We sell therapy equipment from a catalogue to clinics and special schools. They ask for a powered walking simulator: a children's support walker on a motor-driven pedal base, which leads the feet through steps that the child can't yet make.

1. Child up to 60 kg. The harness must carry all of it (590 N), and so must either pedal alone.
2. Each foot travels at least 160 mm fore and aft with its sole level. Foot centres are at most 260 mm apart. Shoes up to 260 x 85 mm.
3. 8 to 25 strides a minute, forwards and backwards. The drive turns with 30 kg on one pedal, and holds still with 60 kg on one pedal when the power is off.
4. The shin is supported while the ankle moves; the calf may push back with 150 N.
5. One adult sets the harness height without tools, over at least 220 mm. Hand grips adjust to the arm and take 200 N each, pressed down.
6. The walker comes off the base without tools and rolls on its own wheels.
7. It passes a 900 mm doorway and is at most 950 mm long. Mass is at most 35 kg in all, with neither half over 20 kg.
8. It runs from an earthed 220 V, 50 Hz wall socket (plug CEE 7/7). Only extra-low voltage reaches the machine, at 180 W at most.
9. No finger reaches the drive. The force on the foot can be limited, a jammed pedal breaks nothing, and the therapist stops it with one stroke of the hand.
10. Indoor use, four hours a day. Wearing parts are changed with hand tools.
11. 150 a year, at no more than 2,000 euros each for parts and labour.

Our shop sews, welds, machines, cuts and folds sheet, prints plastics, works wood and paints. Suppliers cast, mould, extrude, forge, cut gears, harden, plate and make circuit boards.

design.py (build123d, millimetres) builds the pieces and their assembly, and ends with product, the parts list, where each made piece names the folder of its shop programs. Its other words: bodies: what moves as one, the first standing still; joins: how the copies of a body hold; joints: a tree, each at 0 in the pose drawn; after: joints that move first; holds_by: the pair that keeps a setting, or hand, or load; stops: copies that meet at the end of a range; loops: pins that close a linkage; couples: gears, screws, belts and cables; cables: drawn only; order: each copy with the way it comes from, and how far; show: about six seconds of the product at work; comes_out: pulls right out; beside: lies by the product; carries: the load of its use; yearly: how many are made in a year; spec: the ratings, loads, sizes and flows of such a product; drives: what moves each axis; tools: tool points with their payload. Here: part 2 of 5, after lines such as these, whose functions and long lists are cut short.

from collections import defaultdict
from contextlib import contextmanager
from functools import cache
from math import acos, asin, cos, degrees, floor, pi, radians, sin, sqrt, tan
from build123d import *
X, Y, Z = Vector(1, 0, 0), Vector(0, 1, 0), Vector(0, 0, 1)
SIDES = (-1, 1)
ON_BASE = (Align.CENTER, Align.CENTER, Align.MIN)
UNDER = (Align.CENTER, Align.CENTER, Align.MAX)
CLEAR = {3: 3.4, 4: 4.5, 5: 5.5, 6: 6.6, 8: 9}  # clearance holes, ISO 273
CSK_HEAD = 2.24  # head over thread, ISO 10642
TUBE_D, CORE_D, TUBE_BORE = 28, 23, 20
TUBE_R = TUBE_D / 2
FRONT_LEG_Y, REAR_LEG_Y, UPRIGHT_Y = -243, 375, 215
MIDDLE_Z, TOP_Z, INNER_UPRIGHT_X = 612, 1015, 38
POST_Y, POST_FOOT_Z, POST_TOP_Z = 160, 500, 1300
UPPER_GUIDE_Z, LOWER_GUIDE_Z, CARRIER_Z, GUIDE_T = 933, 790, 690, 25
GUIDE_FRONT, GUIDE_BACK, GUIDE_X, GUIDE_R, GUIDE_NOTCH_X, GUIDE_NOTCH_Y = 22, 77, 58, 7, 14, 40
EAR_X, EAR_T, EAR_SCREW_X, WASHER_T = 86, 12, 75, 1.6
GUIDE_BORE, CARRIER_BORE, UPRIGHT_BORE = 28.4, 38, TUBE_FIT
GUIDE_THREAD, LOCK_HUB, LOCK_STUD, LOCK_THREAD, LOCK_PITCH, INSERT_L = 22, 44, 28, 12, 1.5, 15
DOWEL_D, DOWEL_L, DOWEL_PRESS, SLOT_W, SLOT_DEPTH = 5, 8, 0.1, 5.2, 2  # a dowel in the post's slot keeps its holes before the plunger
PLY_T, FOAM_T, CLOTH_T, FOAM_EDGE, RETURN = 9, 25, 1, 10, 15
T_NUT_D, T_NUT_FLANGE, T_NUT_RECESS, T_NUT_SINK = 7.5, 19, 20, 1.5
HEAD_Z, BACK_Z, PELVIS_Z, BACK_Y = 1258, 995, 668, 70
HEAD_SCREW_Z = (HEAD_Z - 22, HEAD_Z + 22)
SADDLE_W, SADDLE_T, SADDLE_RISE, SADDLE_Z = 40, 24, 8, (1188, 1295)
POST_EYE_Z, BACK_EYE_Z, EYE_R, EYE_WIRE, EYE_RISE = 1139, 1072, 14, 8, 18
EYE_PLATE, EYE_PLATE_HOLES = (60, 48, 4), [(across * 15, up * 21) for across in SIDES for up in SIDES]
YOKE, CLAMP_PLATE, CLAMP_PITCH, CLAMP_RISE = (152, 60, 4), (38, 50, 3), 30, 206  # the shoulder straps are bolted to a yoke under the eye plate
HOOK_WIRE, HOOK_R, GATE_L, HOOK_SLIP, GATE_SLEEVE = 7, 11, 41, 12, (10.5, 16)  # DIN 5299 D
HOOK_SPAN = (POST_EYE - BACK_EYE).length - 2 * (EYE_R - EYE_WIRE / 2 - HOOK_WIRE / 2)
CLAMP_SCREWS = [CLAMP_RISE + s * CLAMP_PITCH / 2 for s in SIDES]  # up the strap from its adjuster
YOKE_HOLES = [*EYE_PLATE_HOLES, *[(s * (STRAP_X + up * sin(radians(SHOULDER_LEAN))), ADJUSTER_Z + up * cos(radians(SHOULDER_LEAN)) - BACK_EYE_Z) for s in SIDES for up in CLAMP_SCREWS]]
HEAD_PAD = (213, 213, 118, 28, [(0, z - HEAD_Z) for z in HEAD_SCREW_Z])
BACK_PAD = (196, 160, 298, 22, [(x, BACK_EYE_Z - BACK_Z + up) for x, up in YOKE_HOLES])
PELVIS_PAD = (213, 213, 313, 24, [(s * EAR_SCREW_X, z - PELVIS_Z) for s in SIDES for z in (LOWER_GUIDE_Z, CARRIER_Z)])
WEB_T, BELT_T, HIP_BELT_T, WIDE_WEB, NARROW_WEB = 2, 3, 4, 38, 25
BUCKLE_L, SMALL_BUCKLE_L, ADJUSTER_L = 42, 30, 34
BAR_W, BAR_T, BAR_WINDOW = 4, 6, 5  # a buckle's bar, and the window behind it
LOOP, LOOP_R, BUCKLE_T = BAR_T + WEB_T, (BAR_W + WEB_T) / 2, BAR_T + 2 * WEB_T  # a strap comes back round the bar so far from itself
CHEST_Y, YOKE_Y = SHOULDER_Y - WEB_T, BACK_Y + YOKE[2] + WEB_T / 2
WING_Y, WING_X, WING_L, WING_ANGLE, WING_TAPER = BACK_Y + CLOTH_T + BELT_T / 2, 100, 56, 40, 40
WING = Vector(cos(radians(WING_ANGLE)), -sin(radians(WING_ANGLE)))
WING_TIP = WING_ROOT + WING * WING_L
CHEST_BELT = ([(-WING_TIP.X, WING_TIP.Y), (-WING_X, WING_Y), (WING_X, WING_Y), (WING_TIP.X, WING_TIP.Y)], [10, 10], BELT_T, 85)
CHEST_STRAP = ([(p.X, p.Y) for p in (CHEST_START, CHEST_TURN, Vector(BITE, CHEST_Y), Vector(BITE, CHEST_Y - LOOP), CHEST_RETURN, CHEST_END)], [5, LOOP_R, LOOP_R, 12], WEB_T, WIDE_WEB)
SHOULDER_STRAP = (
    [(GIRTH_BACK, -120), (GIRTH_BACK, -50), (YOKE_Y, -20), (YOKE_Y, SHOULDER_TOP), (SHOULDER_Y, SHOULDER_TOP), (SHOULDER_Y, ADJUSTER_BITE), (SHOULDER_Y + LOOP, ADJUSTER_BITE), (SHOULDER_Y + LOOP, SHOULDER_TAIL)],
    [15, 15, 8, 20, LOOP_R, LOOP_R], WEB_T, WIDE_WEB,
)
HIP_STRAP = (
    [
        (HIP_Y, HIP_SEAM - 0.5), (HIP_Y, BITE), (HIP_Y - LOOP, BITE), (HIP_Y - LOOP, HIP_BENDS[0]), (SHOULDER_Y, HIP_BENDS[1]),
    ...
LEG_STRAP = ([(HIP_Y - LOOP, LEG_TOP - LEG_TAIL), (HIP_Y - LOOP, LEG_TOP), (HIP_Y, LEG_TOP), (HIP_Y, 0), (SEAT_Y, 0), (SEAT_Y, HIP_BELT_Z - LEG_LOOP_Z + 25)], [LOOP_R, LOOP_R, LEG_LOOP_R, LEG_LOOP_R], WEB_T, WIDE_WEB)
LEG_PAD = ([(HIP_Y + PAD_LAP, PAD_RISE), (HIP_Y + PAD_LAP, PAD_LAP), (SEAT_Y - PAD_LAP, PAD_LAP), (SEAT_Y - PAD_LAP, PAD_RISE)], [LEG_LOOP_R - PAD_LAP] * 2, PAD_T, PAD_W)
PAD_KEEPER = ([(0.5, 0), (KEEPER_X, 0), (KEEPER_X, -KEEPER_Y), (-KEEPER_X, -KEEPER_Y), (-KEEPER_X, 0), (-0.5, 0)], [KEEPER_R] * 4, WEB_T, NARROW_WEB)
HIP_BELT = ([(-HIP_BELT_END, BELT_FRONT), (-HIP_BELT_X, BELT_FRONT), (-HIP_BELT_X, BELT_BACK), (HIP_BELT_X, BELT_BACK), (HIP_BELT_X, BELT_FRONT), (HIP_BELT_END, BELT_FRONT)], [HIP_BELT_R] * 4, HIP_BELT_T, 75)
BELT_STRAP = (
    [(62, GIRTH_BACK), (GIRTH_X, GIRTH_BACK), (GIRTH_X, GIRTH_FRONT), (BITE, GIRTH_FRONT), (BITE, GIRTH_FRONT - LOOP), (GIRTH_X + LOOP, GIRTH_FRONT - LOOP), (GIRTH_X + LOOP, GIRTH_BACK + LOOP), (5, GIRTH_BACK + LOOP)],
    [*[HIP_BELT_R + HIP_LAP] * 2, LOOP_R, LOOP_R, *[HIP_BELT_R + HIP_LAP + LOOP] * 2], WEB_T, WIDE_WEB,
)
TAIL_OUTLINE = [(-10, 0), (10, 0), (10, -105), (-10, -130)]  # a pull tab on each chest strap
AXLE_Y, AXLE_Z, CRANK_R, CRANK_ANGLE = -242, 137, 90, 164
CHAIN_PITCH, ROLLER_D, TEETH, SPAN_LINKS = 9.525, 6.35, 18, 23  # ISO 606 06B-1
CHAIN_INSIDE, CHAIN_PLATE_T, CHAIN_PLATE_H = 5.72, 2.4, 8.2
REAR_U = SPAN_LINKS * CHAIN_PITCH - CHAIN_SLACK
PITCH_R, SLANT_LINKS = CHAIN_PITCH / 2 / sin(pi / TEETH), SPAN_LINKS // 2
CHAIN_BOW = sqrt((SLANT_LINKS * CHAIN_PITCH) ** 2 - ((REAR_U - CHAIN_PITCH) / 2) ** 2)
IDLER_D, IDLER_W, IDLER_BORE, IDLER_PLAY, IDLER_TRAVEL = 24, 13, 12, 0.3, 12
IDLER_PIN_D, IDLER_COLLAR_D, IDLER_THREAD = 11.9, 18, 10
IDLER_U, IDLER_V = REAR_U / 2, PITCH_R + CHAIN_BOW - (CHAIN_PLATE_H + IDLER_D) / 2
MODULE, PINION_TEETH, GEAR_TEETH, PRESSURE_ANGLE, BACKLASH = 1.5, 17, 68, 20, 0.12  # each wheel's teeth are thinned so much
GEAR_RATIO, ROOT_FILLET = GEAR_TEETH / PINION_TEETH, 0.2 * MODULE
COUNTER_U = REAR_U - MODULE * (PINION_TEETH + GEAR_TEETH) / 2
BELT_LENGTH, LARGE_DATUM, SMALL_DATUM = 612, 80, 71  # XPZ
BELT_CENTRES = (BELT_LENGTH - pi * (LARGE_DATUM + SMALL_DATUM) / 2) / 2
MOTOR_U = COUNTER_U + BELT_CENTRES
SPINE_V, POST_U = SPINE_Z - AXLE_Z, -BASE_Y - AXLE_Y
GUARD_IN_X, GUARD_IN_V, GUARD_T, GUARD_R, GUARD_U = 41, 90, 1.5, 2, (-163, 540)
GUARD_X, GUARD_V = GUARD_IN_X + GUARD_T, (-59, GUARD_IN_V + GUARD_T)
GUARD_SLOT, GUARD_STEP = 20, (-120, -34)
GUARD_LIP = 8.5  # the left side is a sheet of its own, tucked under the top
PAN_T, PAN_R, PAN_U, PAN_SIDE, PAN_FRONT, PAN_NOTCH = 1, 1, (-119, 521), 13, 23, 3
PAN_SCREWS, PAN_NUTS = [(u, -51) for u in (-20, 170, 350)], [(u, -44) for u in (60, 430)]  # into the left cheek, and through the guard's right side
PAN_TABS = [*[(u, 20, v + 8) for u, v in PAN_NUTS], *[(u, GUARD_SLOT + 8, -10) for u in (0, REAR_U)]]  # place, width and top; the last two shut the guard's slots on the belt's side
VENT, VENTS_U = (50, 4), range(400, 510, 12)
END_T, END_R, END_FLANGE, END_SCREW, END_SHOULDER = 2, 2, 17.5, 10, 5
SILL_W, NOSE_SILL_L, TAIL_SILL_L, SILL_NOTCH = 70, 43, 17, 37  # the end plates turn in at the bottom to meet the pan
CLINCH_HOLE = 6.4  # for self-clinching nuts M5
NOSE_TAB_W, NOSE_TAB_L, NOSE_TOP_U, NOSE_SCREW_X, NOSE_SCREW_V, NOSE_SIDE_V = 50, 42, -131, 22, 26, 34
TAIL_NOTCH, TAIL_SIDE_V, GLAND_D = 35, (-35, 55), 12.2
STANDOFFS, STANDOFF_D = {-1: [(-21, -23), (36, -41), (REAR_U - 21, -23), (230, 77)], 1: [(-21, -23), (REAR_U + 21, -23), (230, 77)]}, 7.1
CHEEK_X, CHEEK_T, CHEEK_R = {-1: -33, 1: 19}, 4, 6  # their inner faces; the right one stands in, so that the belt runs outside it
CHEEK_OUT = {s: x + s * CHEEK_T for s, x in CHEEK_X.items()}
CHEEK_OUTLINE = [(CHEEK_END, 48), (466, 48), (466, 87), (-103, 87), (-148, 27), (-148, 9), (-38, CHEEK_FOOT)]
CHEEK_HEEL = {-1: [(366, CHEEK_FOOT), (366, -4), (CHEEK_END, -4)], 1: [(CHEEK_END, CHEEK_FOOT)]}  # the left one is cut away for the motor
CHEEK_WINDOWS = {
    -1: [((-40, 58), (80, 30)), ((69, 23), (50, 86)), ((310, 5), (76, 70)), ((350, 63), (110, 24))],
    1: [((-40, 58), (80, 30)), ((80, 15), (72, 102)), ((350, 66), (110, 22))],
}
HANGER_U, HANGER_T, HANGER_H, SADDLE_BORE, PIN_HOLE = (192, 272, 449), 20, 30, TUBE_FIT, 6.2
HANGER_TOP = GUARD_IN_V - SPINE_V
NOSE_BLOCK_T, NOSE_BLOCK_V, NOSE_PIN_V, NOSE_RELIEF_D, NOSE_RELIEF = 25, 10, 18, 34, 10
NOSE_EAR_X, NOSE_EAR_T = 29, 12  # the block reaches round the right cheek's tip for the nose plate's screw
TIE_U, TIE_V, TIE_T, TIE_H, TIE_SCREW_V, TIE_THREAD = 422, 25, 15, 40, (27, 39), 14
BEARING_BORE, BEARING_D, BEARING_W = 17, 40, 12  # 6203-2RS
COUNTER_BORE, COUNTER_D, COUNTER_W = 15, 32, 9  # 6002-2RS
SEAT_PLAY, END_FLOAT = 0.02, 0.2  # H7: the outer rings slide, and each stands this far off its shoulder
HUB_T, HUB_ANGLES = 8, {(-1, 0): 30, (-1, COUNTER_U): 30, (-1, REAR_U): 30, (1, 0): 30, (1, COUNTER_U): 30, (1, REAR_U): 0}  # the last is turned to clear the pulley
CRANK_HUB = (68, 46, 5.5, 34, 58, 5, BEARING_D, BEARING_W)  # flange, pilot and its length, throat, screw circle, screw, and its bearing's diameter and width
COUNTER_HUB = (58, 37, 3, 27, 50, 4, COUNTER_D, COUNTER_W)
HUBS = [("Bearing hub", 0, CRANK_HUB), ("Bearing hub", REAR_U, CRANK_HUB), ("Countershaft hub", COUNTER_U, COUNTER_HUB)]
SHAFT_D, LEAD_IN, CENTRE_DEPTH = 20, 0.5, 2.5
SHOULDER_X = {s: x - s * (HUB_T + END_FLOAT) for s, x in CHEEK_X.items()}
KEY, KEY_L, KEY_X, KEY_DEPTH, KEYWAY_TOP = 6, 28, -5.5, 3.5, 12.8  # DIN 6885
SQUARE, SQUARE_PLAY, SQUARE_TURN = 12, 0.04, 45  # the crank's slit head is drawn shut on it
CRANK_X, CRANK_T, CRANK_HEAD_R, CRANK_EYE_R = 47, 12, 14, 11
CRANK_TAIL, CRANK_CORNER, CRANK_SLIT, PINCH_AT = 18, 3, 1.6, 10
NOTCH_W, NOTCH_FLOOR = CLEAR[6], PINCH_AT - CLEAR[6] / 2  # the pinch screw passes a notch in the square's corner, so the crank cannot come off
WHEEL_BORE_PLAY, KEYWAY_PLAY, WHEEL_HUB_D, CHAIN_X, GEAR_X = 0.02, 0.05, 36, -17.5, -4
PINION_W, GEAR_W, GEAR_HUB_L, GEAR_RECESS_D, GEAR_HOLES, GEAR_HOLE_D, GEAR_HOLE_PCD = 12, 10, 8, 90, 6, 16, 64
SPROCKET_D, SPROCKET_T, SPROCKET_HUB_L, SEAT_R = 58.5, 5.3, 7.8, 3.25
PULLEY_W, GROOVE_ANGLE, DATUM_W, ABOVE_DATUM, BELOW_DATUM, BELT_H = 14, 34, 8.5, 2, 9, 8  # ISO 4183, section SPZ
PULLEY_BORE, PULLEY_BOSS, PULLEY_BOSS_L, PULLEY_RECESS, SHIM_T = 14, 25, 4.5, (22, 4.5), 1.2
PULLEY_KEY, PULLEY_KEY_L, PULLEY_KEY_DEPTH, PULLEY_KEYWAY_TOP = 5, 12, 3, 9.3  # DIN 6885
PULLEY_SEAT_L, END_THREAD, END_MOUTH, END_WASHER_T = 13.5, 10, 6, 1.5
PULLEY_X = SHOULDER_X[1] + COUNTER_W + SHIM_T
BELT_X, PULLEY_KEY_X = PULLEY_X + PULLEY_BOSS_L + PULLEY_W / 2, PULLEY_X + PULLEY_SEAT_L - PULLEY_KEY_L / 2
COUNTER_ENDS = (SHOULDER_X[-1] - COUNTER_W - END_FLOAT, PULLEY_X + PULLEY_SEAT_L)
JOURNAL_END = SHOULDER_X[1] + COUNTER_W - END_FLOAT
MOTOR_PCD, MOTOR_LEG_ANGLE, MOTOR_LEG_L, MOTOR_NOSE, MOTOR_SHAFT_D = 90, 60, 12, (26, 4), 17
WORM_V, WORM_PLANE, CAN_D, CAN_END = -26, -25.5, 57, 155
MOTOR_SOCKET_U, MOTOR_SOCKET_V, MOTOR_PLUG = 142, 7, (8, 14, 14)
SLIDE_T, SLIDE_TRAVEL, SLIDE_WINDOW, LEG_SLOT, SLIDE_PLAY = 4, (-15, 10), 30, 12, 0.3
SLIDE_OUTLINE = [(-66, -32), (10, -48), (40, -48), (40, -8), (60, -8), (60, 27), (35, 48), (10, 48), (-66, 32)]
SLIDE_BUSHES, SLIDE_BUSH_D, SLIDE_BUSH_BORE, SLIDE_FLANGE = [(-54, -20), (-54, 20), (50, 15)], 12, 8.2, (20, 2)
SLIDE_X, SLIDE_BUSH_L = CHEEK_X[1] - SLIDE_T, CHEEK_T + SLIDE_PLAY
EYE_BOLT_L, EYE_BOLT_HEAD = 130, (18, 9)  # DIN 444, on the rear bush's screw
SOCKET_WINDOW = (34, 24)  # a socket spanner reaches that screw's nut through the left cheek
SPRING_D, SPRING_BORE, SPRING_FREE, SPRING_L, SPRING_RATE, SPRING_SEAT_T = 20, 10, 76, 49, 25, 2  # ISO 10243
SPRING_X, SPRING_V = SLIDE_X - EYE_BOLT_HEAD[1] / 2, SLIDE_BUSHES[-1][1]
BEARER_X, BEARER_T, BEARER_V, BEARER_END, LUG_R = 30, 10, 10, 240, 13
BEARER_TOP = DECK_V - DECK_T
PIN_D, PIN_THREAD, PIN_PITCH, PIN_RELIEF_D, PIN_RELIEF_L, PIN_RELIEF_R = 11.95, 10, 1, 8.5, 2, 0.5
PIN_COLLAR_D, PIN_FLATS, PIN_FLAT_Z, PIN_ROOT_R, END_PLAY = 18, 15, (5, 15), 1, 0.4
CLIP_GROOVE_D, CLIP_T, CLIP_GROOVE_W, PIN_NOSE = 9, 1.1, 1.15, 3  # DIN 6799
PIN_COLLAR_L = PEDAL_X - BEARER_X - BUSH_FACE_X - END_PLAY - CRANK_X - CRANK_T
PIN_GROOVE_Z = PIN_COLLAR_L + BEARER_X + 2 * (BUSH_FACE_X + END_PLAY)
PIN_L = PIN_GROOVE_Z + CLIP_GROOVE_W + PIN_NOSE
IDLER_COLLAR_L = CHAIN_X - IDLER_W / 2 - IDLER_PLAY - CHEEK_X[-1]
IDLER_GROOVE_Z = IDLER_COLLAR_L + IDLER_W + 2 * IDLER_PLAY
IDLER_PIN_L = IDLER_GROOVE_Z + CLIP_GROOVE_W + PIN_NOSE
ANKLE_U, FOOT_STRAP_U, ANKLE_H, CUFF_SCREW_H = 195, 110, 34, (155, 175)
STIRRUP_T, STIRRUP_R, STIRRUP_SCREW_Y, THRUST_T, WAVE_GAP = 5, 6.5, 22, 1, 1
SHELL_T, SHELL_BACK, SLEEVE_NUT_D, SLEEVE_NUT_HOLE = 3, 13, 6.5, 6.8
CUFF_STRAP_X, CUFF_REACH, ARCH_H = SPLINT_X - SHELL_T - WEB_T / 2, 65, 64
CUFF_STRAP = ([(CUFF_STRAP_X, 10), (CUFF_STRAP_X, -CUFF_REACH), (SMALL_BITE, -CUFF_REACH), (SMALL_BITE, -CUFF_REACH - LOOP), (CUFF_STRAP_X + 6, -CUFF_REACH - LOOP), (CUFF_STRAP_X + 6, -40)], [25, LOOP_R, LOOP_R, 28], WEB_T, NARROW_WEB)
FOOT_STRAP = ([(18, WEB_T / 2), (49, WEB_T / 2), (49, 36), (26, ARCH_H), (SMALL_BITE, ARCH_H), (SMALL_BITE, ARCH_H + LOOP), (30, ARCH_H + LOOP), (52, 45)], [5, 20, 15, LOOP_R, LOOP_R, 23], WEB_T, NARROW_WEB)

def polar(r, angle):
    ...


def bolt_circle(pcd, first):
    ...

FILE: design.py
# ---------------------------------------------------------------- Post guides and pads


def guide_outline(ears):
    """Seen from above, about the post: the pad's face at -y, a lobe round each inner upright at +y."""
    front = [(EAR_X, -GUIDE_FRONT), (EAR_X, EAR_T - GUIDE_FRONT), (GUIDE_X, EAR_T - GUIDE_FRONT)] if ears else [(GUIDE_FRONT, -GUIDE_FRONT), (GUIDE_X, GUIDE_FRONT)]
    side = [*front, (GUIDE_X, GUIDE_BACK), (GUIDE_NOTCH_X, GUIDE_BACK), (GUIDE_NOTCH_X, GUIDE_NOTCH_Y)]
    with BuildSketch() as outline:
        Polygon(*side, *[(-x, y) for x, y in reversed(side)], align=None)
        fillet([v for v in outline.vertices() if abs(v.X) < EAR_X - 1], GUIDE_R)
        if ears:
            fillet([v for v in outline.vertices() if abs(v.X) > EAR_X - 1], 2)
    return outline.sketch


def guide(bore, ears):
    with BuildPart() as block:
        extrude(guide_outline(ears), amount=GUIDE_T / 2, both=True)
        Hole(bore / 2)
        with Locations(*[(s * INNER_UPRIGHT_X, UPRIGHT_Y - POST_Y) for s in SIDES]):
            Hole(UPRIGHT_BORE / 2)
            with Locations(Plane.XZ):
                Cylinder(CLEAR[6] / 2, TUBE_D, align=UNDER, mode=Mode.SUBTRACT)
                Cylinder(3, UPRIGHT_BORE / 2 + GUIDE_THREAD, align=ON_BASE, mode=Mode.SUBTRACT)
        if ears:
            with Locations(*[Plane((s * EAR_SCREW_X, -GUIDE_FRONT, 0), z_dir=-Y) for s in SIDES]):
                Hole(CLEAR[6] / 2, EAR_T + 1)
        if bore == GUIDE_BORE:
            with Locations(Plane.XZ):
                Cylinder(LOCK_THREAD / 2, GUIDE_NOTCH_Y + 1, align=UNDER, mode=Mode.SUBTRACT)
                if ears:
                    Cylinder((DOWEL_D - DOWEL_PRESS) / 2, GUIDE_FRONT, align=ON_BASE, mode=Mode.SUBTRACT)
    return block.part


def make_upper_guide():
    return guide(GUIDE_BORE, ears=False)


def make_lower_guide():
    return guide(GUIDE_BORE, ears=True)


def make_pad_carrier():
    return guide(CARRIER_BORE, ears=True)


def pad_outline(pad, grow=0):
    top, bottom, height, corner, _ = pad
    with BuildSketch() as outline:
        Polygon((-bottom / 2, -height / 2), (bottom / 2, -height / 2), (top / 2, height / 2), (-top / 2, height / 2), align=None)
        fillet(outline.vertices(), corner)
        if grow:
            offset(amount=grow)
    return outline.sketch


def pad_board(pad):
    with BuildPart() as board:
        extrude(pad_outline(pad), amount=PLY_T)
        with Locations(Plane.XY.offset(PLY_T)), Locations(*pad[4]):
            CounterBoreHole(T_NUT_D / 2, T_NUT_RECESS / 2, T_NUT_SINK)
    return board.part


def pad_foam(pad):
    with BuildPart() as foam:
        extrude(pad_outline(pad), amount=FOAM_T)
        fillet(foam.edges().group_by(Axis.Z)[-1], FOAM_EDGE)
    return foam.part


def pad_form(pad, grow=0):
    """Board and foam as one shape, or with grow the outside of the cloth on them."""
    with BuildPart() as form:
        extrude(pad_outline(pad, grow).moved(Location((0, 0, -grow))), amount=PLY_T + FOAM_T + 2 * grow)
        fillet(form.edges().group_by(Axis.Z)[-1], FOAM_EDGE + grow)
        if grow:
            fillet(form.edges().group_by(Axis.Z)[0], grow)
    return form.part


def pad_cover(pad):
    """Cloth over the foam, drawn round the board and fixed on its back."""
    with BuildPart() as cover:
        add(pad_form(pad, CLOTH_T))
        add(pad_form(pad), mode=Mode.SUBTRACT)
        extrude(pad_outline(pad, -RETURN), amount=CLOTH_T * 2, both=True, mode=Mode.SUBTRACT)
    return cover.part


def make_headrest_board():
    return pad_board(HEAD_PAD)


def make_headrest_foam():
    return pad_foam(HEAD_PAD)


def make_headrest_cover():
    return pad_cover(HEAD_PAD)


def make_back_board():
    return pad_board(BACK_PAD)


def make_back_foam():
    return pad_foam(BACK_PAD)


def make_back_cover():
    return pad_cover(BACK_PAD)


def make_pelvis_board():
    return pad_board(PELVIS_PAD)


def make_pelvis_foam():
    return pad_foam(PELVIS_PAD)


def make_pelvis_cover():
    return pad_cover(PELVIS_PAD)


def make_headrest_saddle():
    """About the post's axis; its lower end is relieved for the hem of the headrest's cloth."""
    length = SADDLE_Z[1] - SADDLE_Z[0]
    with BuildPart() as saddle:
        with BuildSketch() as section:
            with Locations((0, -TUBE_R - SADDLE_T)):
                Rectangle(SADDLE_W, SADDLE_T + SADDLE_RISE, align=(Align.CENTER, Align.MIN))
            fillet(section.vertices(), 2)
            Circle(TUBE_R, mode=Mode.SUBTRACT)
        extrude(amount=length)
        with Locations((0, -TUBE_R - SADDLE_T, 0)):
            Box(2 * SADDLE_W, 3 * CLOTH_T, HEAD_Z - HEAD_PAD[2] / 2 + RETURN + 2 - SADDLE_Z[0], align=ON_BASE, mode=Mode.SUBTRACT)
        with Locations(*[Plane.XZ.shift_origin((0, 0, z - SADDLE_Z[0])) for z in HEAD_SCREW_Z]):
            Hole(CLEAR[6] / 2)
    return saddle.part


def make_t_nut():
    with BuildPart() as nut:
        Cylinder(T_NUT_FLANGE / 2, 1.2, align=ON_BASE)
        Cylinder(T_NUT_D / 2, PLY_T - T_NUT_SINK - 0.5, align=UNDER)
        Hole(3)
    return nut.part


def eye_ring():
    with BuildPart() as eye:
        with Locations(Plane.XZ.shift_origin((0, 0, EYE_RISE + 0.01))):
            Torus(EYE_R, EYE_WIRE / 2)
    return eye.part


def make_post_eye():
    with BuildPart() as bolt:
        add(eye_ring())
        Cylinder(10, 6, align=ON_BASE)
        Cylinder(4, 40, align=UNDER)
    return bolt.part


def make_back_eye():
    with BuildPart() as plate:
        with BuildSketch():
            RectangleRounded(*EYE_PLATE[:2], 6)
            with Locations(*[(up, across) for across, up in EYE_PLATE_HOLES]):
                Circle(CLEAR[6] / 2, mode=Mode.SUBTRACT)
        extrude(amount=EYE_PLATE[2])
        add(eye_ring())
    return plate.part


def plate_outline(size, holes):
    with BuildSketch() as outline:
        RectangleRounded(*size[:2], 5)
        with Locations(*holes):
            Circle(CLEAR[6] / 2, mode=Mode.SUBTRACT)
    return outline.sketch


CLAMP_HOLES = [(0, up - CLAMP_RISE) for up in CLAMP_SCREWS]


def make_yoke():
    with BuildPart() as yoke:
        extrude(plate_outline(YOKE, YOKE_HOLES), amount=YOKE[2])
    return yoke.part


def make_strap_clamp():
    with BuildPart() as plate:
        extrude(plate_outline(CLAMP_PLATE, CLAMP_HOLES), amount=CLAMP_PLATE[2])
    return plate.part


def make_carabiner():
    with BuildPart() as hook:
        with BuildSketch(mode=Mode.PRIVATE) as loop:
            SlotOverall(HOOK_SPAN, 2 * HOOK_R)
        path = loop.sketch.wire()
        with BuildSketch(Plane(path @ 0, z_dir=path % 0)):
            Circle(HOOK_WIRE / 2)
        sweep(path=path)
        with Locations((0, HOOK_R, 0)):
            Box(GATE_L, 2 * HOOK_WIRE, 2 * HOOK_WIRE, mode=Mode.SUBTRACT)
    return hook.part


def make_carabiner_gate():
    with BuildPart() as gate:
        with Locations(Plane.YZ.shift_origin((0, HOOK_R, 0))):
            Cylinder(HOOK_WIRE / 2 + 0.5, GATE_L)
        with Locations(Plane.YZ.shift_origin((0, HOOK_R, 0))):
            Cylinder(GATE_SLEEVE[0] / 2, GATE_SLEEVE[1], align=ON_BASE)
    return gate.part


# ---------------------------------------------------------------- Harness and straps


def band(corners, radii, thickness, width):
    """A strip that stands on edge along a centre line in XY."""
    with BuildPart() as strip:
        with BuildSketch():
            with BuildLine():
                FilletPolyline(*corners, radius=radii)
            trace(line_width=thickness)
        extrude(amount=width / 2, both=True)
    return strip.part


def make_chest_belt():
    with BuildPart() as belt:
        add(band(*CHEST_BELT))
        for s in SIDES:
            along = Vector(s * WING.X, WING.Y)
            with BuildSketch(Plane((s * WING_TIP.X, WING_TIP.Y, -CHEST_BELT[3] / 2), x_dir=along, z_dir=along.cross(Z))):
                Polygon((-WING_TAPER, 0), (0, 0), (0, WING_TAPER), align=None)
            extrude(amount=BELT_T, both=True, mode=Mode.SUBTRACT)
    return belt.part


def make_hip_belt():
    return band(*HIP_BELT)


def make_belt_strap():
    return band(*BELT_STRAP)


def make_chest_strap():
    return band(*CHEST_STRAP)


def make_shoulder_strap():
    with BuildPart() as strap:
        add(band(*SHOULDER_STRAP))
        with Locations(*[Plane((YOKE_Y, up, 0), z_dir=X) for up in CLAMP_SCREWS]):
            Cylinder(CLEAR[6] / 2, 2 * WEB_T, mode=Mode.SUBTRACT)
    return strap.part


def make_hip_strap():
    return band(*HIP_STRAP)


def make_leg_strap():
    return band(*LEG_STRAP)


def make_leg_pad():
    return band(*LEG_PAD)


def make_pad_keeper():
    return band(*PAD_KEEPER)


def make_strap_tail():
    with BuildPart() as tail:
        with BuildSketch():
            Polygon(*reversed(TAIL_OUTLINE), align=None)
        extrude(amount=WEB_T)
    return tail.part


def make_cuff_strap():
    with BuildPart() as strap:
        add(band(*CUFF_STRAP))
        with Locations(Plane.YZ.offset(CUFF_STRAP_X)):
            Cylinder(SLEEVE_NUT_HOLE / 2, 2 * WEB_T, mode=Mode.SUBTRACT)
    return strap.part


def make_foot_strap():
    with BuildPart() as strap:
        add(band(*FOOT_STRAP))
        with Locations(Plane.XZ.shift_origin((BEARER_X, 0, 0))):
            Cylinder(CLEAR[5] / 2, 4 * WEB_T, mode=Mode.SUBTRACT)
    return strap.part


def buckle(length, web, release):
    """The webbing runs along x, and goes round a bar at each end; its tail is gripped under the pull."""
    with BuildPart() as body:
        with BuildSketch(Plane.XZ):
            RectangleRounded(length, web + 10, 3)
            if release:
                with Locations((0, web / 2 + 14), (0, -web / 2 - 14)):
                    Circle(12, mode=Mode.SUBTRACT)
        extrude(amount=BUCKLE_T / 2, both=True)
        chamfer(body.faces().filter_by(Axis.Y).edges(), 1)
        with Locations(*[(s * (length / 2 - BAR_W / 2), 0, 0) for s in SIDES]):
            Box(BAR_W + 2 * BAR_WINDOW, 2 * BUCKLE_T, web + 2, mode=Mode.SUBTRACT)
        with BuildSketch():
            with GridLocations(length - BAR_W, 0, 2, 1):
                SlotOverall(BAR_T, BAR_W, rotation=90)
        extrude(amount=web / 2 + 1, both=True)
    return body.part


def make_buckle():
    return buckle(BUCKLE_L, WIDE_WEB, release=True)


def make_small_buckle():
    return buckle(SMALL_BUCKLE_L, NARROW_WEB, release=True)


def make_adjuster():
    return buckle(ADJUSTER_L, WIDE_WEB, release=False)


# ---------------------------------------------------------------- Chassis and guard


def hub_screws(side, u, pcd):
    return [(u + du, dv) for du, dv in bolt_circle(pcd, HUB_ANGLES[side, u])]


CHEEK_BOLTS = [*[(u, SPINE_V) for u in HANGER_U], (POST_U, NOSE_PIN_V)]
COUNTER_HUB_SCREWS = {s: hub_screws(s, COUNTER_U, COUNTER_HUB[4]) for s in SIDES}


def cheek_outline(side):
    with BuildSketch() as plate:
        Polygon(*CHEEK_OUTLINE, *CHEEK_HEEL[side], align=None)
        fillet(plate.vertices(), CHEEK_R)
        for centre, size in CHEEK_WINDOWS[side]:
            with Locations(centre):
                RectangleRounded(*size, 10, mode=Mode.SUBTRACT)
        for _, u, (_, pilot, *_) in HUBS:
            with Locations((u, 0)):
                Circle((pilot + 0.2) / 2, mode=Mode.SUBTRACT)
        with Locations(*hub_screws(side, 0, CRANK_HUB[4]), *hub_screws(side, REAR_U, CRANK_HUB[4])):
            Circle(CLEAR[5] / 2, mode=Mode.SUBTRACT)
        with Locations(*CHEEK_BOLTS, *[(TIE_U, v) for v in TIE_SCREW_V]):
            Circle(CLEAR[6] / 2, mode=Mode.SUBTRACT)
        if side < 0:
            with Locations((IDLER_U, 0)):
                SlotCenterToCenter(2 * (IDLER_V + IDLER_TRAVEL), CLEAR[6], rotation=90, mode=Mode.SUBTRACT)
            with Locations((MOTOR_U + SLIDE_BUSHES[-1][0], SPRING_V)):
                SlotOverall(*SOCKET_WINDOW, mode=Mode.SUBTRACT)
        else:
            slots = (([(0, 0)], SLIDE_WINDOW), (bolt_circle(MOTOR_PCD, MOTOR_LEG_ANGLE), LEG_SLOT), (SLIDE_BUSHES, SLIDE_BUSH_D + SLIDE_PLAY))
            for places, width in slots:
                with Locations((MOTOR_U + sum(SLIDE_TRAVEL) / 2, 0)), Locations(*places):
                    SlotCenterToCenter(SLIDE_TRAVEL[1] - SLIDE_TRAVEL[0], width, mode=Mode.SUBTRACT)
    return plate.sketch


def cheek(side):
    with BuildPart() as plate:
        extrude(cheek_outline(side), amount=CHEEK_T)
        with Locations(*STANDOFFS[side]):
            Hole(STANDOFF_D / 2)
        with Locations(*[Plane((u, v, CHEEK_T * (side > 0)), z_dir=Z * side) for u, v in COUNTER_HUB_SCREWS[side]]):
            CounterSinkHole(CLEAR[4] / 2, 4 * CSK_HEAD / 2, counter_sink_angle=90)
        if side < 0:
            with Locations(*PAN_SCREWS):
                Hole(2)
    return plate.part


def make_cheek():
    return cheek(-1)


def make_right_cheek():
    return cheek(1)


def saddle_outline(start, end):
    """A block across the cheeks, with a round-ended slot from -y for the tube at the origin."""
    with BuildSketch() as outline:
        with Locations((start, HANGER_TOP)):
            Rectangle(end - start, HANGER_H, align=(Align.MIN, Align.MAX))
        Circle(SADDLE_BORE / 2, mode=Mode.SUBTRACT)
        Rectangle(SADDLE_BORE, HANGER_H, align=(Align.CENTER, Align.MAX), mode=Mode.SUBTRACT)
    return outline.sketch


def make_hanger():
    with BuildPart() as hanger:
        extrude(saddle_outline(*CHEEK_X.values()), amount=HANGER_T / 2, both=True)
        with Locations(Plane.YZ):
            Hole(PIN_HOLE / 2)
        with Locations(Plane((0, HANGER_TOP, 0), z_dir=Y)):
            Hole(2.5, HANGER_TOP)
    return hanger.part


NOSE_BLOCK_ENDS = (-NOSE_EAR_X, -CHEEK_X[-1])


def make_nose_block():
    """Its face is at +y, so the right cheek lies at -x."""
    with BuildPart() as block:
        extrude(saddle_outline(*NOSE_BLOCK_ENDS), amount=NOSE_BLOCK_T)
        with Locations((-CHEEK_X[1], HANGER_TOP - NOSE_EAR_T, 0)):
            Box(NOSE_EAR_X, HANGER_H, NOSE_BLOCK_T, align=(Align.MAX, Align.MAX, Align.MIN), mode=Mode.SUBTRACT)
        with Locations((0, 0, NOSE_BLOCK_T)):
            Hole(NOSE_RELIEF_D / 2, NOSE_RELIEF)
            Box(NOSE_RELIEF_D, HANGER_H, NOSE_RELIEF, align=(Align.CENTER, Align.MAX, Align.MAX), mode=Mode.SUBTRACT)
        with Locations(Plane.YZ.shift_origin((0, 0, NOSE_PIN_V - NOSE_BLOCK_V))):
            Hole(PIN_HOLE / 2)
        with Locations(*[Plane((s * NOSE_SCREW_X, HANGER_TOP, NOSE_SCREW_V - NOSE_BLOCK_V), z_dir=Y) for s in SIDES]):
            Hole(2.5, NOSE_EAR_T)
    return block.part


def make_cross_tie():
    """The belt's spring bears on its back."""
    with BuildPart() as tie:
        with Locations((CHEEK_X[-1], 0, TIE_V)):
            Box(CHEEK_X[1] - CHEEK_X[-1], TIE_T, TIE_H, align=(Align.MIN, Align.CENTER, Align.CENTER))
        with Locations(*[Plane((x, 0, v), z_dir=X * s) for s, x in CHEEK_X.items() for v in TIE_SCREW_V]):
            Hole(3, TIE_THREAD)
        with Locations(Plane.XZ.shift_origin((SPRING_X, 0, SPRING_V))):
            Hole(CLEAR[8] / 2)
    return tie.part


def channel(half_width, depth, thickness, radius):
    """A folded section whose back lies on y = 0, with its legs toward -y."""
    with BuildSketch() as section:
        for inset, mode in ((0, Mode.ADD), (thickness, Mode.SUBTRACT)):
            with Locations((0, -inset)):
                RectangleRounded(2 * (half_width - inset), 4 * depth, radius + thickness - inset, align=(Align.CENTER, Align.MAX), mode=mode)
        with Locations((0, -depth)):
            Rectangle(4 * half_width, 4 * depth, align=(Align.CENTER, Align.MAX), mode=Mode.SUBTRACT)
    return section.sketch


END_SCREWS = [(GUARD_U[0] + END_SCREW, NOSE_SIDE_V), *[(GUARD_U[1] - END_SCREW, v) for v in TAIL_SIDE_V]]
GUARD_SIDE_SCREWS = {-1: [*STANDOFFS[-1], *END_SCREWS], 1: [*STANDOFFS[1], *END_SCREWS, *PAN_NUTS]}
GUARD_TOP_SCREWS = [NOSE_TOP_U, *HANGER_U[:2]]


GUARD_HALVES = {1: (GUARD_V[1], 2 * GUARD_X), -1: (GUARD_IN_V, GUARD_LIP)}  # each side's top, and how far that reaches across


def guard_half(side):
    """Its slots let it pass the crankshafts; the step at the nose clears the braces."""
    top, reach = GUARD_HALVES[side]
    with BuildPart() as guard:
        with BuildSketch(Plane.XZ.offset(-GUARD_U[1])):
            outer = (Align.MAX if side > 0 else Align.MIN, Align.MAX)
            for inset, mode in ((0, Mode.ADD), (GUARD_T, Mode.SUBTRACT)):
                with Locations((side * (GUARD_X - inset), top - inset)):
                    RectangleRounded(200, 200, GUARD_R + GUARD_T - inset, align=outer, mode=mode)
            with Locations((side * GUARD_X, top)):
                Rectangle(reach, top - GUARD_V[0], align=outer, mode=Mode.INTERSECT)
        extrude(amount=GUARD_U[1] - GUARD_U[0])
        with BuildSketch(Plane.YZ):
            with Locations((0, GUARD_V[0]), (REAR_U, GUARD_V[0])):
                SlotCenterToCenter(-2 * GUARD_V[0], GUARD_SLOT, rotation=90)
            with Locations(GUARD_STEP):
                RectangleRounded(100, 100, 5, align=Align.MAX)
            with Locations(*GUARD_SIDE_SCREWS[side]):
                Circle(CLEAR[5] / 2)
        extrude(amount=GUARD_X + 1, both=True, mode=Mode.SUBTRACT)
        if side > 0:
            with Locations(*[(0, u, top) for u in GUARD_TOP_SCREWS]):
                Hole(CLEAR[5] / 2, 2 * GUARD_T)
    return guard.part


def make_guard():
    return guard_half(1)


def make_guard_side():
    return guard_half(-1)


PAN_LEFT, PAN_L = CHEEK_OUT[-1] - PAN_T, PAN_U[1] - PAN_U[0]
PAN_X, PAN_MIDDLE = (GUARD_IN_X - PAN_LEFT) / 2, (GUARD_IN_X + PAN_LEFT) / 2


def make_pan():
    """Shuts the guard from below against fingers; air reaches the motor through its slots. Its underside is z = 0."""
    with BuildPart() as pan:
        extrude(Plane((0, PAN_U[1], 0), x_dir=X, z_dir=Y) * channel(PAN_X, PAN_SIDE, PAN_T, PAN_R), amount=PAN_L - PAN_NOTCH, dir=-Y)
        extrude(Plane((0, PAN_U[1], 0), x_dir=Y, z_dir=-X) * channel(PAN_L, PAN_FRONT, PAN_T, PAN_R), amount=PAN_X - PAN_NOTCH, both=True)
        split(bisect_by=Plane((0, PAN_U[1], 0), z_dir=-Y))
        with BuildSketch():
            with Locations(*[(0, u) for u in VENTS_U]):
                SlotOverall(*VENT)
        extrude(amount=PAN_T, mode=Mode.SUBTRACT)
        for u, width, top in PAN_TABS:
            with Locations((PAN_X, u, PAN_SIDE)):
                Box(PAN_T, width, top - GUARD_V[0] - PAN_SIDE, align=(Align.MAX, Align.CENTER, Align.MIN))
        for s, places, d in ((-1, PAN_SCREWS, CLEAR[4]), (1, PAN_NUTS, CLINCH_HOLE)):
            with Locations(*[Plane((s * PAN_X, u, v - GUARD_V[0]), z_dir=X * s) for u, v in places]):
                Hole(d / 2, 2 * PAN_T)
    return pan.part


def end_tab(level, outward, length, width):
    """A tab that leaves an end plate's face upward (1) or downward (-1), and turns toward -y."""
    corner = (Align.MAX, Align.MAX if outward > 0 else Align.MIN)
    with BuildPart() as tab:
        with BuildSketch(Plane.YZ):
            with Locations((0, level)):
                RectangleRounded(100, 100, END_R + END_T, align=corner)
            with Locations((-END_T, level - outward * END_T)):
                RectangleRounded(100, 100, END_R, align=corner, mode=Mode.SUBTRACT)
            with Locations((0, level)):
                Rectangle(length, 2 * END_SHOULDER, align=corner, mode=Mode.INTERSECT)
        extrude(amount=width / 2, both=True)
    return tab.part

def end_plate(bottom, sill):
    """A face on y = 0 that fills the guard's end, with two flanges and a sill toward -y; z is v."""
    with BuildPart() as plate:
        extrude(channel(GUARD_IN_X, END_FLANGE, END_T, END_R).moved(Location((0, 0, bottom + END_SHOULDER))), amount=GUARD_IN_V - 2 * END_SHOULDER - bottom, dir=Z)
        add(end_tab(bottom, -1, sill, SILL_W))
    return plate.part


def make_nose_plate():
    with BuildPart() as nose:
        add(end_plate(GUARD_STEP[1], NOSE_SILL_L))
        add(end_tab(GUARD_IN_V, 1, NOSE_TAB_L, NOSE_TAB_W))
        with BuildSketch(Plane.XY.offset(GUARD_STEP[1])):
            with Locations((0, GUARD_U[0] - POST_U - NOSE_SILL_L)):
                SlotCenterToCenter(2 * NOSE_SILL_L, SILL_NOTCH, rotation=90)
        extrude(amount=END_T, mode=Mode.SUBTRACT)
        with Locations(*[Plane((s * NOSE_SCREW_X, 0, NOSE_SCREW_V), z_dir=Y) for s in SIDES]):
            Hole(CLEAR[5] / 2, 2 * END_T)
        with Locations(Plane.YZ.shift_origin((0, -END_SCREW, NOSE_SIDE_V))):
            Hole(CLINCH_HOLE / 2)
        with Locations((0, GUARD_U[0] - NOSE_TOP_U, GUARD_IN_V)):
            Hole(CLINCH_HOLE / 2, 2 * END_T)
    return nose.part


def make_tail_plate():
    with BuildPart() as tail:
        add(end_plate(GUARD_V[0], TAIL_SILL_L))
        with BuildSketch(Plane.XZ):
            with Locations((0, SPINE_V + TAIL_NOTCH)):
                SlotCenterToCenter(2 * TAIL_NOTCH, TAIL_NOTCH, rotation=90)
            with Locations((0, WORM_V)):
                Circle(GLAND_D / 2)
        extrude(amount=2 * END_T, both=True, mode=Mode.SUBTRACT)
        with Locations(*[Plane.YZ.shift_origin((0, -END_SCREW, v)) for v in TAIL_SIDE_V]):
            Hole(CLINCH_HOLE / 2)
    return tail.part


# ---------------------------------------------------------------- Drive


def turned(profile):
    """A body of revolution about z, from (radius, z) corners."""
    with BuildPart() as part:
        with BuildSketch(Plane.XZ):
            with BuildLine():
                Polyline(*profile, close=True)
            make_face()
        revolve(axis=Axis.Z)
    return part.part


def hub(flange, pilot, pilot_l, throat, pcd, size, bearing, width):
    """Its flange lies inside the cheek, on z = 0; the bearing reaches out through the cheek, in the pilot."""
    with BuildPart() as part:
        Cylinder(flange / 2, HUB_T, align=UNDER)
        Cylinder(pilot / 2, pilot_l, align=ON_BASE)
        with Locations((0, 0, -HUB_T)):
            Cylinder((bearing + SEAT_PLAY) / 2, width, align=ON_BASE, mode=Mode.SUBTRACT)
        chamfer(part.edges().group_by(Axis.Z)[0] + part.edges().group_by(Axis.Z)[-1], LEAD_IN)
        Hole(throat / 2)
        with Locations(*bolt_circle(pcd, 0)):
            Hole(size / 2)
    return part.part


def make_bearing_hub():
    return hub(*CRANK_HUB)


def make_countershaft_hub():
    return hub(*COUNTER_HUB)


def centre_hole(end, mouth=2 * CENTRE_DEPTH * tan(radians(30))):
    """One of the 60 degree centres between which a shaft is ground."""
    with BuildPart() as hole:
        with Locations(Plane((0, 0, end), z_dir=-Z if end > 0 else Z)):
            Cone(mouth / 2, 0, mouth / 2 / tan(radians(30)), align=ON_BASE)
    return hole.part


def make_crankshaft():
    end = CRANK_X + CRANK_T
    with BuildPart() as shaft:
        Cylinder(BEARING_BORE / 2, 2 * end)
        chamfer(shaft.edges().filter_by(GeomType.CIRCLE), LEAD_IN)
        with Locations((0, 0, SHOULDER_X[-1])):
            Cylinder(SHAFT_D / 2, SHOULDER_X[1] - SHOULDER_X[-1], align=ON_BASE)
        with BuildSketch(Plane.XY.offset(CRANK_X), Plane.XY.offset(-end)):
            Circle(SHAFT_D / 2)
            Rectangle(SQUARE, SQUARE, rotation=SQUARE_TURN, mode=Mode.SUBTRACT)
        extrude(amount=CRANK_T, mode=Mode.SUBTRACT)
        with BuildSketch(Plane.YZ.offset(SHAFT_D / 2 - KEY_DEPTH)):
            with Locations((0, KEY_X)):
                SlotOverall(KEY_L, KEY, rotation=90)
        extrude(amount=KEY, mode=Mode.SUBTRACT)
        with Locations(*[(-s * PINCH_AT, 0, s * (CRANK_X + CRANK_T / 2)) for s in SIDES]):
            Box(2 * (PINCH_AT - NOTCH_FLOOR), SHAFT_D, NOTCH_W, mode=Mode.SUBTRACT)
        add([centre_hole(s * end) for s in SIDES], mode=Mode.SUBTRACT)
    return shaft.part


def spur_outline(teeth):
    """Involute teeth, the first of them on +x."""
    pitch_r = MODULE * teeth / 2
    base_r, root_r, tip_r = pitch_r * cos(radians(PRESSURE_ANGLE)), pitch_r - 1.25 * MODULE, pitch_r + MODULE

    def half_angle(r):
        pressure = acos(min(base_r / r, 1))
        return degrees((pi * MODULE / 2 - BACKLASH) / (2 * pitch_r) + tan(radians(PRESSURE_ANGLE)) - radians(PRESSURE_ANGLE) - tan(pressure) + pressure)

    foot_r = root_r + ROOT_FILLET
    radii = [max(base_r, foot_r) + (tip_r - max(base_r, foot_r)) * k / 4 for k in range(5)]
    root_angle = half_angle(foot_r) + degrees(0.7 * ROOT_FILLET / root_r)
    with BuildSketch() as outline:
        with BuildLine():
            for middle in [360 * k / teeth for k in range(teeth)]:
                for s in SIDES:
                    foot, *flank = [polar(r, middle + s * half_angle(r)) for r in (foot_r, *radii)]
                    RadiusArc(polar(root_r, middle + s * root_angle), foot, s * ROOT_FILLET)
                    if base_r > foot_r:
                        Line(foot, flank[0])
                    Spline(*flank)
                RadiusArc(polar(tip_r, middle - half_angle(tip_r)), polar(tip_r, middle + half_angle(tip_r)), -tip_r)
                RadiusArc(polar(root_r, middle + root_angle), polar(root_r, middle + 360 / teeth - root_angle), -root_r)
        make_face()
    return outline.sketch


def pulley_keyseat(middle):
    """It runs out at the shaft's end, where the washer keeps the key in."""
    with BuildPart() as seat:
        with BuildSketch(Plane.YZ.offset(PULLEY_BORE / 2 - PULLEY_KEY_DEPTH)):
            with Locations((0, middle + PULLEY_KEY_L / 2)):
                SlotOverall(2 * PULLEY_KEY_L, PULLEY_KEY, rotation=90)
        extrude(amount=PULLEY_KEY)
    return seat.part


def make_countershaft():
    """The pinion is cut on the shaft; the pulley's seat is at +z, beyond the bearing."""
    left, right = COUNTER_ENDS
    with BuildPart() as shaft:
        for d, start, end in ((COUNTER_BORE, left, JOURNAL_END), (SHAFT_D, *SHOULDER_X.values()), (PULLEY_BORE, JOURNAL_END, right)):
            with Locations((0, 0, start)):
                Cylinder(d / 2, end - start, align=ON_BASE)
        chamfer(shaft.edges().group_by(Axis.Z)[0] + shaft.edges().group_by(Axis.Z)[-1], LEAD_IN)
        extrude(Plane.XY.offset(GEAR_X) * spur_outline(PINION_TEETH), amount=PINION_W / 2, both=True)
        add([pulley_keyseat(PULLEY_KEY_X), centre_hole(left), centre_hole(right, END_MOUTH)], mode=Mode.SUBTRACT)
        with Locations((0, 0, right)):
            Hole(2.5, END_THREAD)
    return shaft.part


GEAR_SCREW_Z = (GEAR_W + GEAR_HUB_L) / 2
GEAR_HOLE_PLACES = [polar(GEAR_HOLE_PCD / 2, 360 * (k + 0.5) / GEAR_HOLES) for k in range(GEAR_HOLES)]


def make_crank_gear():
    """Its back is recessed for the sprocket's hub."""
    with BuildPart() as blank:
        extrude(spur_outline(GEAR_TEETH), amount=GEAR_W / 2, both=True)
        Cylinder(GEAR_RECESS_D / 2, GEAR_W, align=UNDER, mode=Mode.SUBTRACT)
        Cylinder(WHEEL_HUB_D / 2, GEAR_W / 2 + GEAR_HUB_L, align=ON_BASE)
        with Locations(*GEAR_HOLE_PLACES):
            Hole(GEAR_HOLE_D / 2)
    return keyed(blank.part, SHAFT_D, KEY, KEYWAY_TOP, GEAR_SCREW_Z)


def keyed(blank, bore, key, top, screw_z):
    """Bore and keyway to DIN 6885; a wheel between the bearings has a set screw that bears on the key."""
    with BuildPart() as wheel:
        add(blank)
        Hole((bore + WHEEL_BORE_PLAY) / 2)
        Box(top, key + KEYWAY_PLAY, 100, align=(Align.MIN, Align.CENTER, Align.CENTER), mode=Mode.SUBTRACT)
        if screw_z:
            with Locations(Plane.YZ.shift_origin((0, 0, screw_z))):
                Cylinder(2, WHEEL_HUB_D, align=ON_BASE, mode=Mode.SUBTRACT)
    return wheel.part


def tooth_points():
    """Round one tooth that points along +x: seat's bottom, flank's foot, tip corner; then their mirror images."""
    roller = Vector(polar(PITCH_R, -180 / TEETH))
    flank_r, tip_r = CHAIN_PITCH - SEAT_R, SPROCKET_D / 2
    tip_angle = 180 / TEETH - degrees(acos((PITCH_R**2 + tip_r**2 - flank_r**2) / (2 * PITCH_R * tip_r)))
    points = [polar(PITCH_R - SEAT_R, -180 / TEETH), (roller.X, roller.Y + SEAT_R), polar(tip_r, tip_angle)]
    return points + [(x, -y) for x, y in reversed(points)], [SEAT_R, -flank_r, -tip_r, -flank_r, SEAT_R]


TOOTH_PHASE = (90 - CRANK_ANGLE + 180 / TEETH) % (360 / TEETH)
SPROCKET_SCREW_Z = (SPROCKET_T + SPROCKET_HUB_L) / 2


def make_sprocket():
    points, radii = tooth_points()
    with BuildPart() as blank:
        with BuildSketch():
            with BuildLine():
                for k in range(TEETH):
                    tooth = [Vector(p).rotate(Axis.Z, TOOTH_PHASE + k * 360 / TEETH) for p in points]
                    for a, b, r in zip(tooth, tooth[1:], radii):
                        RadiusArc(a, b, r)
            make_face()
        extrude(amount=SPROCKET_T / 2, both=True)
        Cylinder(WHEEL_HUB_D / 2, SPROCKET_T / 2 + SPROCKET_HUB_L, align=ON_BASE)
    return keyed(blank.part, SHAFT_D, KEY, KEYWAY_TOP, SPROCKET_SCREW_Z)


def vee(datum, below):
    """The corners (radius, z) of a V about the datum line, from its top at +z round to its top at -z."""
    slope = tan(radians(GROOVE_ANGLE / 2))
    top, bottom = (datum / 2 + ABOVE_DATUM, DATUM_W / 2 + ABOVE_DATUM * slope), (datum / 2 - below, DATUM_W / 2 - below * slope)
    return [top, bottom, (bottom[0], -bottom[1]), (top[0], -top[1])]


def pulley(datum):
    """Its boss is at +z; its outer face is recessed for the screw and washer."""
    rim, face, boss, (recess, depth) = datum / 2 + ABOVE_DATUM, PULLEY_W / 2, PULLEY_BOSS / 2, PULLEY_RECESS
    blank = turned([(0, face + PULLEY_BOSS_L), (boss, face + PULLEY_BOSS_L), (boss, face), (rim, face), *vee(datum, BELOW_DATUM), (rim, -face), (recess / 2, -face), (recess / 2, depth - face), (0, depth - face)])
    return keyed(blank, PULLEY_BORE, PULLEY_KEY, PULLEY_KEYWAY_TOP, None)


def make_crank_pulley():
    return pulley(LARGE_DATUM)


def make_motor_pulley():
    return pulley(SMALL_DATUM)


def make_v_belt():
    # A wedge belt; the notches on its inside are left out
    large, small = LARGE_DATUM / 2, SMALL_DATUM / 2
    lean = 90 - degrees(asin((large - small) / BELT_CENTRES))
    a, b = Vector(polar(large, lean)), Vector(polar(small, lean)) + X * BELT_CENTRES
    with BuildPart() as belt:
        with BuildLine() as path:
            ThreePointArc((a.X, -a.Y), (-large, 0), a)
            Line(a, b)
            ThreePointArc(b, (BELT_CENTRES + small, 0), (b.X, -b.Y))
            Line((b.X, -b.Y), (a.X, -a.Y))
        with BuildSketch(Plane(origin=(0, 0, 0), x_dir=(a.X, -a.Y, 0), z_dir=Vector(a.X, -a.Y).cross(Z))):
            with BuildLine():
                Polyline(*vee(2 * large, BELT_H - ABOVE_DATUM), close=True)
            make_face()
        sweep(path=path.wire())
    return belt.part


def make_chain():
    # Its straight-sided links are drawn as two unbroken bands
    wrap = [Vector(polar(PITCH_R, 90 + k * 360 / TEETH)) for k in range(TEETH // 2 + 1)]
    slant = [Vector(k * (REAR_U - CHAIN_PITCH) / 2 / SLANT_LINKS, -PITCH_R - k * CHAIN_BOW / SLANT_LINKS) for k in range(1, SLANT_LINKS + 1)]
    run = [*slant, *[Vector(REAR_U - p.X, p.Y) for p in reversed(slant)]]
    pins, corners = [[*half, *[X * REAR_U - p for p in half]] for half in ([*wrap, *run], [*wrap, *run[SLANT_LINKS - 1 : SLANT_LINKS + 1]])]
    with BuildSketch(mode=Mode.PRIVATE) as inside:
        Polygon(*corners, align=None)
        offset(amount=-CHAIN_PLATE_H / 2)
    with BuildPart() as chain:
        with BuildSketch(Plane.XY.offset(CHAIN_INSIDE / 2), Plane.XY.offset(-CHAIN_INSIDE / 2 - CHAIN_PLATE_T)):
            Polygon(*corners, align=None)
            offset(amount=CHAIN_PLATE_H / 2)
            add(inside.sketch, mode=Mode.SUBTRACT)
        extrude(amount=CHAIN_PLATE_T)
        with Locations(*pins):
            Cylinder(ROLLER_D / 2, CHAIN_INSIDE)
    return chain.part


def make_idler():
    """The edges of the chain's plates ride on it."""
    with BuildPart() as roller:
        Cylinder(IDLER_D / 2, IDLER_W)
        Hole(IDLER_BORE / 2)
        chamfer(roller.edges().filter_by(GeomType.CIRCLE).group_by(Axis.Z)[-1], LEAD_IN)
    return roller.part


def make_idler_pin():
    with BuildPart() as pin:
        Cylinder(IDLER_PIN_D / 2, IDLER_PIN_L, align=ON_BASE)
        chamfer(pin.edges().sort_by(Axis.Z)[-1], LEAD_IN)
        Cylinder(IDLER_COLLAR_D / 2, IDLER_COLLAR_L, align=ON_BASE)
        with BuildSketch(Plane.XY.offset(IDLER_GROOVE_Z)):
            Circle(IDLER_COLLAR_D / 2)
            Circle(CLIP_GROOVE_D / 2, mode=Mode.SUBTRACT)
        extrude(amount=CLIP_GROOVE_W, mode=Mode.SUBTRACT)
        Cylinder(3, IDLER_THREAD, align=ON_BASE, mode=Mode.SUBTRACT)
    return pin.part


def parallel_key(size, length):
    with BuildPart() as key:
        with BuildSketch(Plane.YZ):
            SlotOverall(length, size, rotation=90)
        extrude(amount=size)
    return key.part


def make_shaft_key():
    return parallel_key(KEY, KEY_L)


def make_pulley_key():
    return parallel_key(PULLEY_KEY, PULLEY_KEY_L)


def make_gearmotor():
    """About its output shaft, with the ends of its three legs on z = 0 and the motor along +x."""
    with BuildPart() as case:
        with BuildSketch(Plane.XY.offset(-MOTOR_LEG_L)):
            Circle(40)
            with Locations(*bolt_circle(MOTOR_PCD, MOTOR_LEG_ANGLE)):
                Circle(7)
            with Locations((8, WORM_V)):
                RectangleRounded(76, 27, 4)
        extrude(amount=-26)
        with Locations(Plane((CAN_END, WORM_V, WORM_PLANE), z_dir=X)):
            Cylinder(CAN_D / 2, CAN_END - 44, align=UNDER)
            Cylinder(9, 5, align=ON_BASE)
        with Locations(*bolt_circle(MOTOR_PCD, MOTOR_LEG_ANGLE)):
            Cylinder(6, MOTOR_LEG_L, align=UNDER)
            Hole(3, 14)
        with Locations((0, 0, MOTOR_NOSE[1])):
            Cylinder(MOTOR_NOSE[0] / 2, MOTOR_NOSE[1] + MOTOR_LEG_L, align=UNDER)
            Hole(MOTOR_SHAFT_D / 2 + 0.03, MOTOR_NOSE[1] + MOTOR_LEG_L + 22)
        with Locations(Plane((MOTOR_SOCKET_U, MOTOR_SOCKET_V, WORM_PLANE), x_dir=X, z_dir=Y)):
            Box(MOTOR_PLUG[0] + 4, MOTOR_PLUG[1] + 4, 14, align=UNDER)
            add(make_motor_plug(), mode=Mode.SUBTRACT)
    return case.part


def make_motor_plug():
    """A rib keys it, and a barb latches it."""
    with BuildPart() as plug:
        Box(*MOTOR_PLUG)
        with Locations((MOTOR_PLUG[0] / 2, MOTOR_PLUG[1] / 4, 0)):
            Box(2, 2, MOTOR_PLUG[2])
        with BuildSketch(Plane.XZ):
            Polygon((-MOTOR_PLUG[0] / 2, -6), (-MOTOR_PLUG[0] / 2, -3), (-MOTOR_PLUG[0] / 2 - 0.5, -3), align=None)
        extrude(amount=2, both=True)
    return plug.part


MOTOR_SHAFT_END = PULLEY_X + PULLEY_SEAT_L - SLIDE_X


def make_gearmotor_shaft():
    with BuildPart() as shaft:
        with Locations((0, 0, PULLEY_X - SLIDE_X)):
            Cylinder(MOTOR_SHAFT_D / 2, PULLEY_X - SLIDE_X + MOTOR_LEG_L + 21.9, align=UNDER)
            Cylinder(PULLEY_BORE / 2, PULLEY_SEAT_L, align=ON_BASE)
        chamfer(shaft.edges().sort_by(Axis.Z)[-1], LEAD_IN)
        add(pulley_keyseat(PULLEY_KEY_X - SLIDE_X), mode=Mode.SUBTRACT)
        with Locations((0, 0, MOTOR_SHAFT_END)):
            Hole(2.5, END_THREAD)
    return shaft.part


def slide_outline():
    with BuildSketch() as outline:
        Polygon(*SLIDE_OUTLINE, align=None)
        fillet(outline.vertices(), 4)
        Circle(SLIDE_WINDOW / 2, mode=Mode.SUBTRACT)
        with Locations(*bolt_circle(MOTOR_PCD, MOTOR_LEG_ANGLE)):
            Circle(CLEAR[6] / 2, mode=Mode.SUBTRACT)
        with Locations(*SLIDE_BUSHES):
            Circle(SLIDE_BUSH_BORE / 2, mode=Mode.SUBTRACT)
    return outline.sketch


def make_motor_slide():
    with BuildPart() as slide:
        extrude(slide_outline(), amount=SLIDE_T)
    return slide.part


def make_slide_bush():
    """It is longer than the cheek is thick, so that its screw leaves the slide free."""
    with BuildPart() as bush:
        Cylinder(SLIDE_BUSH_D / 2, SLIDE_BUSH_L, align=UNDER)
        Cylinder(SLIDE_FLANGE[0] / 2, SLIDE_FLANGE[1], align=ON_BASE)
        chamfer(bush.edges().group_by(Axis.Z)[0], 0.3)
        Hole(SLIDE_BUSH_BORE / 2)
    return bush.part


def make_eye_bolt():
    """Its eye is at the origin, about x, and its shank points to -z."""
    with BuildPart() as bolt:
        Cylinder(4, EYE_BOLT_L, align=UNDER)
        chamfer(bolt.edges().sort_by(Axis.Z)[0], 0.6)
        with Locations(Plane.YZ):
            Cylinder(EYE_BOLT_HEAD[0] / 2, EYE_BOLT_HEAD[1])
            Hole(4.05)
    return bolt.part


def make_belt_spring():
    # Its coils are drawn as a tube of the fitted length
    return ring(SPRING_D, SPRING_BORE, SPRING_L)


def crank_outline():
    lean = 90 - degrees(asin((CRANK_HEAD_R - CRANK_EYE_R) / CRANK_R))
    b = Vector(polar(CRANK_EYE_R, lean)) + X * CRANK_R
    with BuildSketch() as outline:
        with BuildLine():
            Polyline(b, (0, CRANK_HEAD_R), (-CRANK_TAIL, CRANK_HEAD_R), (-CRANK_TAIL, -CRANK_HEAD_R), (0, -CRANK_HEAD_R), (b.X, -b.Y))
            ThreePointArc((b.X, -b.Y), (CRANK_R + CRANK_EYE_R, 0), b)
        make_face()
        fillet(outline.vertices().group_by(Axis.X)[0], CRANK_CORNER)
    return outline.sketch


def make_crank():
    with BuildPart() as crank:
        extrude(crank_outline(), amount=CRANK_T, dir=Z)
        Box(SQUARE + SQUARE_PLAY, SQUARE + SQUARE_PLAY, 2 * CRANK_T, rotation=(0, 0, SQUARE_TURN), mode=Mode.SUBTRACT)
        Box(CRANK_TAIL, CRANK_SLIT, 2 * CRANK_T, align=(Align.MAX, Align.CENTER, Align.CENTER), mode=Mode.SUBTRACT)
        with Locations(Plane((-PINCH_AT, 0, CRANK_T / 2), z_dir=Y)):
            Cylinder(CLEAR[6] / 2, CRANK_HEAD_R, align=ON_BASE, mode=Mode.SUBTRACT)
            Cylinder(3, CRANK_HEAD_R, align=UNDER, mode=Mode.SUBTRACT)
        with Locations((CRANK_R, 0)):
            Hole(PIN_THREAD / 2)
    return crank.part


def make_pedal_pin():
    with BuildPart() as pin:
        Cylinder(PIN_THREAD / 2, CRANK_T, align=UNDER)
        chamfer(pin.edges().sort_by(Axis.Z)[0], 1)
        Cylinder(PIN_D / 2, PIN_L, align=ON_BASE)
        chamfer(pin.edges().sort_by(Axis.Z)[-1], LEAD_IN)
        Cylinder(PIN_COLLAR_D / 2, PIN_COLLAR_L, align=ON_BASE)
        fillet(pin.edges().filter_by_position(Axis.Z, PIN_COLLAR_L - 0.1, PIN_COLLAR_L + 0.1).sort_by(SortBy.RADIUS)[0], PIN_ROOT_R)
        for z, width, d in ((-PIN_RELIEF_L, PIN_RELIEF_L, PIN_RELIEF_D), (PIN_GROOVE_Z, CLIP_GROOVE_W, CLIP_GROOVE_D)):
            with BuildSketch(Plane.XY.offset(z)):
                Circle(PIN_COLLAR_D / 2)
                Circle(d / 2, mode=Mode.SUBTRACT)
            extrude(amount=width, mode=Mode.SUBTRACT)
        fillet([e for e in pin.edges().filter_by(GeomType.CIRCLE) if abs(2 * e.radius - PIN_RELIEF_D) < 0.01], PIN_RELIEF_R)
        with Locations(*[(s * (PIN_FLATS + 10) / 2, 0, PIN_FLAT_Z[0]) for s in SIDES]):
            Box(10, 2 * PIN_COLLAR_D, PIN_FLAT_Z[1] - PIN_FLAT_Z[0], align=ON_BASE, mode=Mode.SUBTRACT)
    return pin.part


# ---------------------------------------------------------------- Pedals

STIRRUP_HOLES = [(0, -STIRRUP_SCREW_Y), (0, STIRRUP_SCREW_Y), (BEARER_X, 0)]  # from the ankle, outward and back
DECK_HOLES = [*[(s * BEARER_X, u) for s in SIDES for u in (0, FOOT_STRAP_U, ANKLE_U)], *[(0, ANKLE_U + s * STIRRUP_SCREW_Y) for s in SIDES]]
BEARER_H, BLIND_THREAD = BEARER_TOP - BEARER_V, 11
# Place and depth of the threads in the top of a bearer, and of the outer bar
BEARER_THREADS = {0: BLIND_THREAD, FOOT_STRAP_U: BEARER_H, **{ANKLE_U + s * STIRRUP_SCREW_Y: BLIND_THREAD for s in SIDES}}
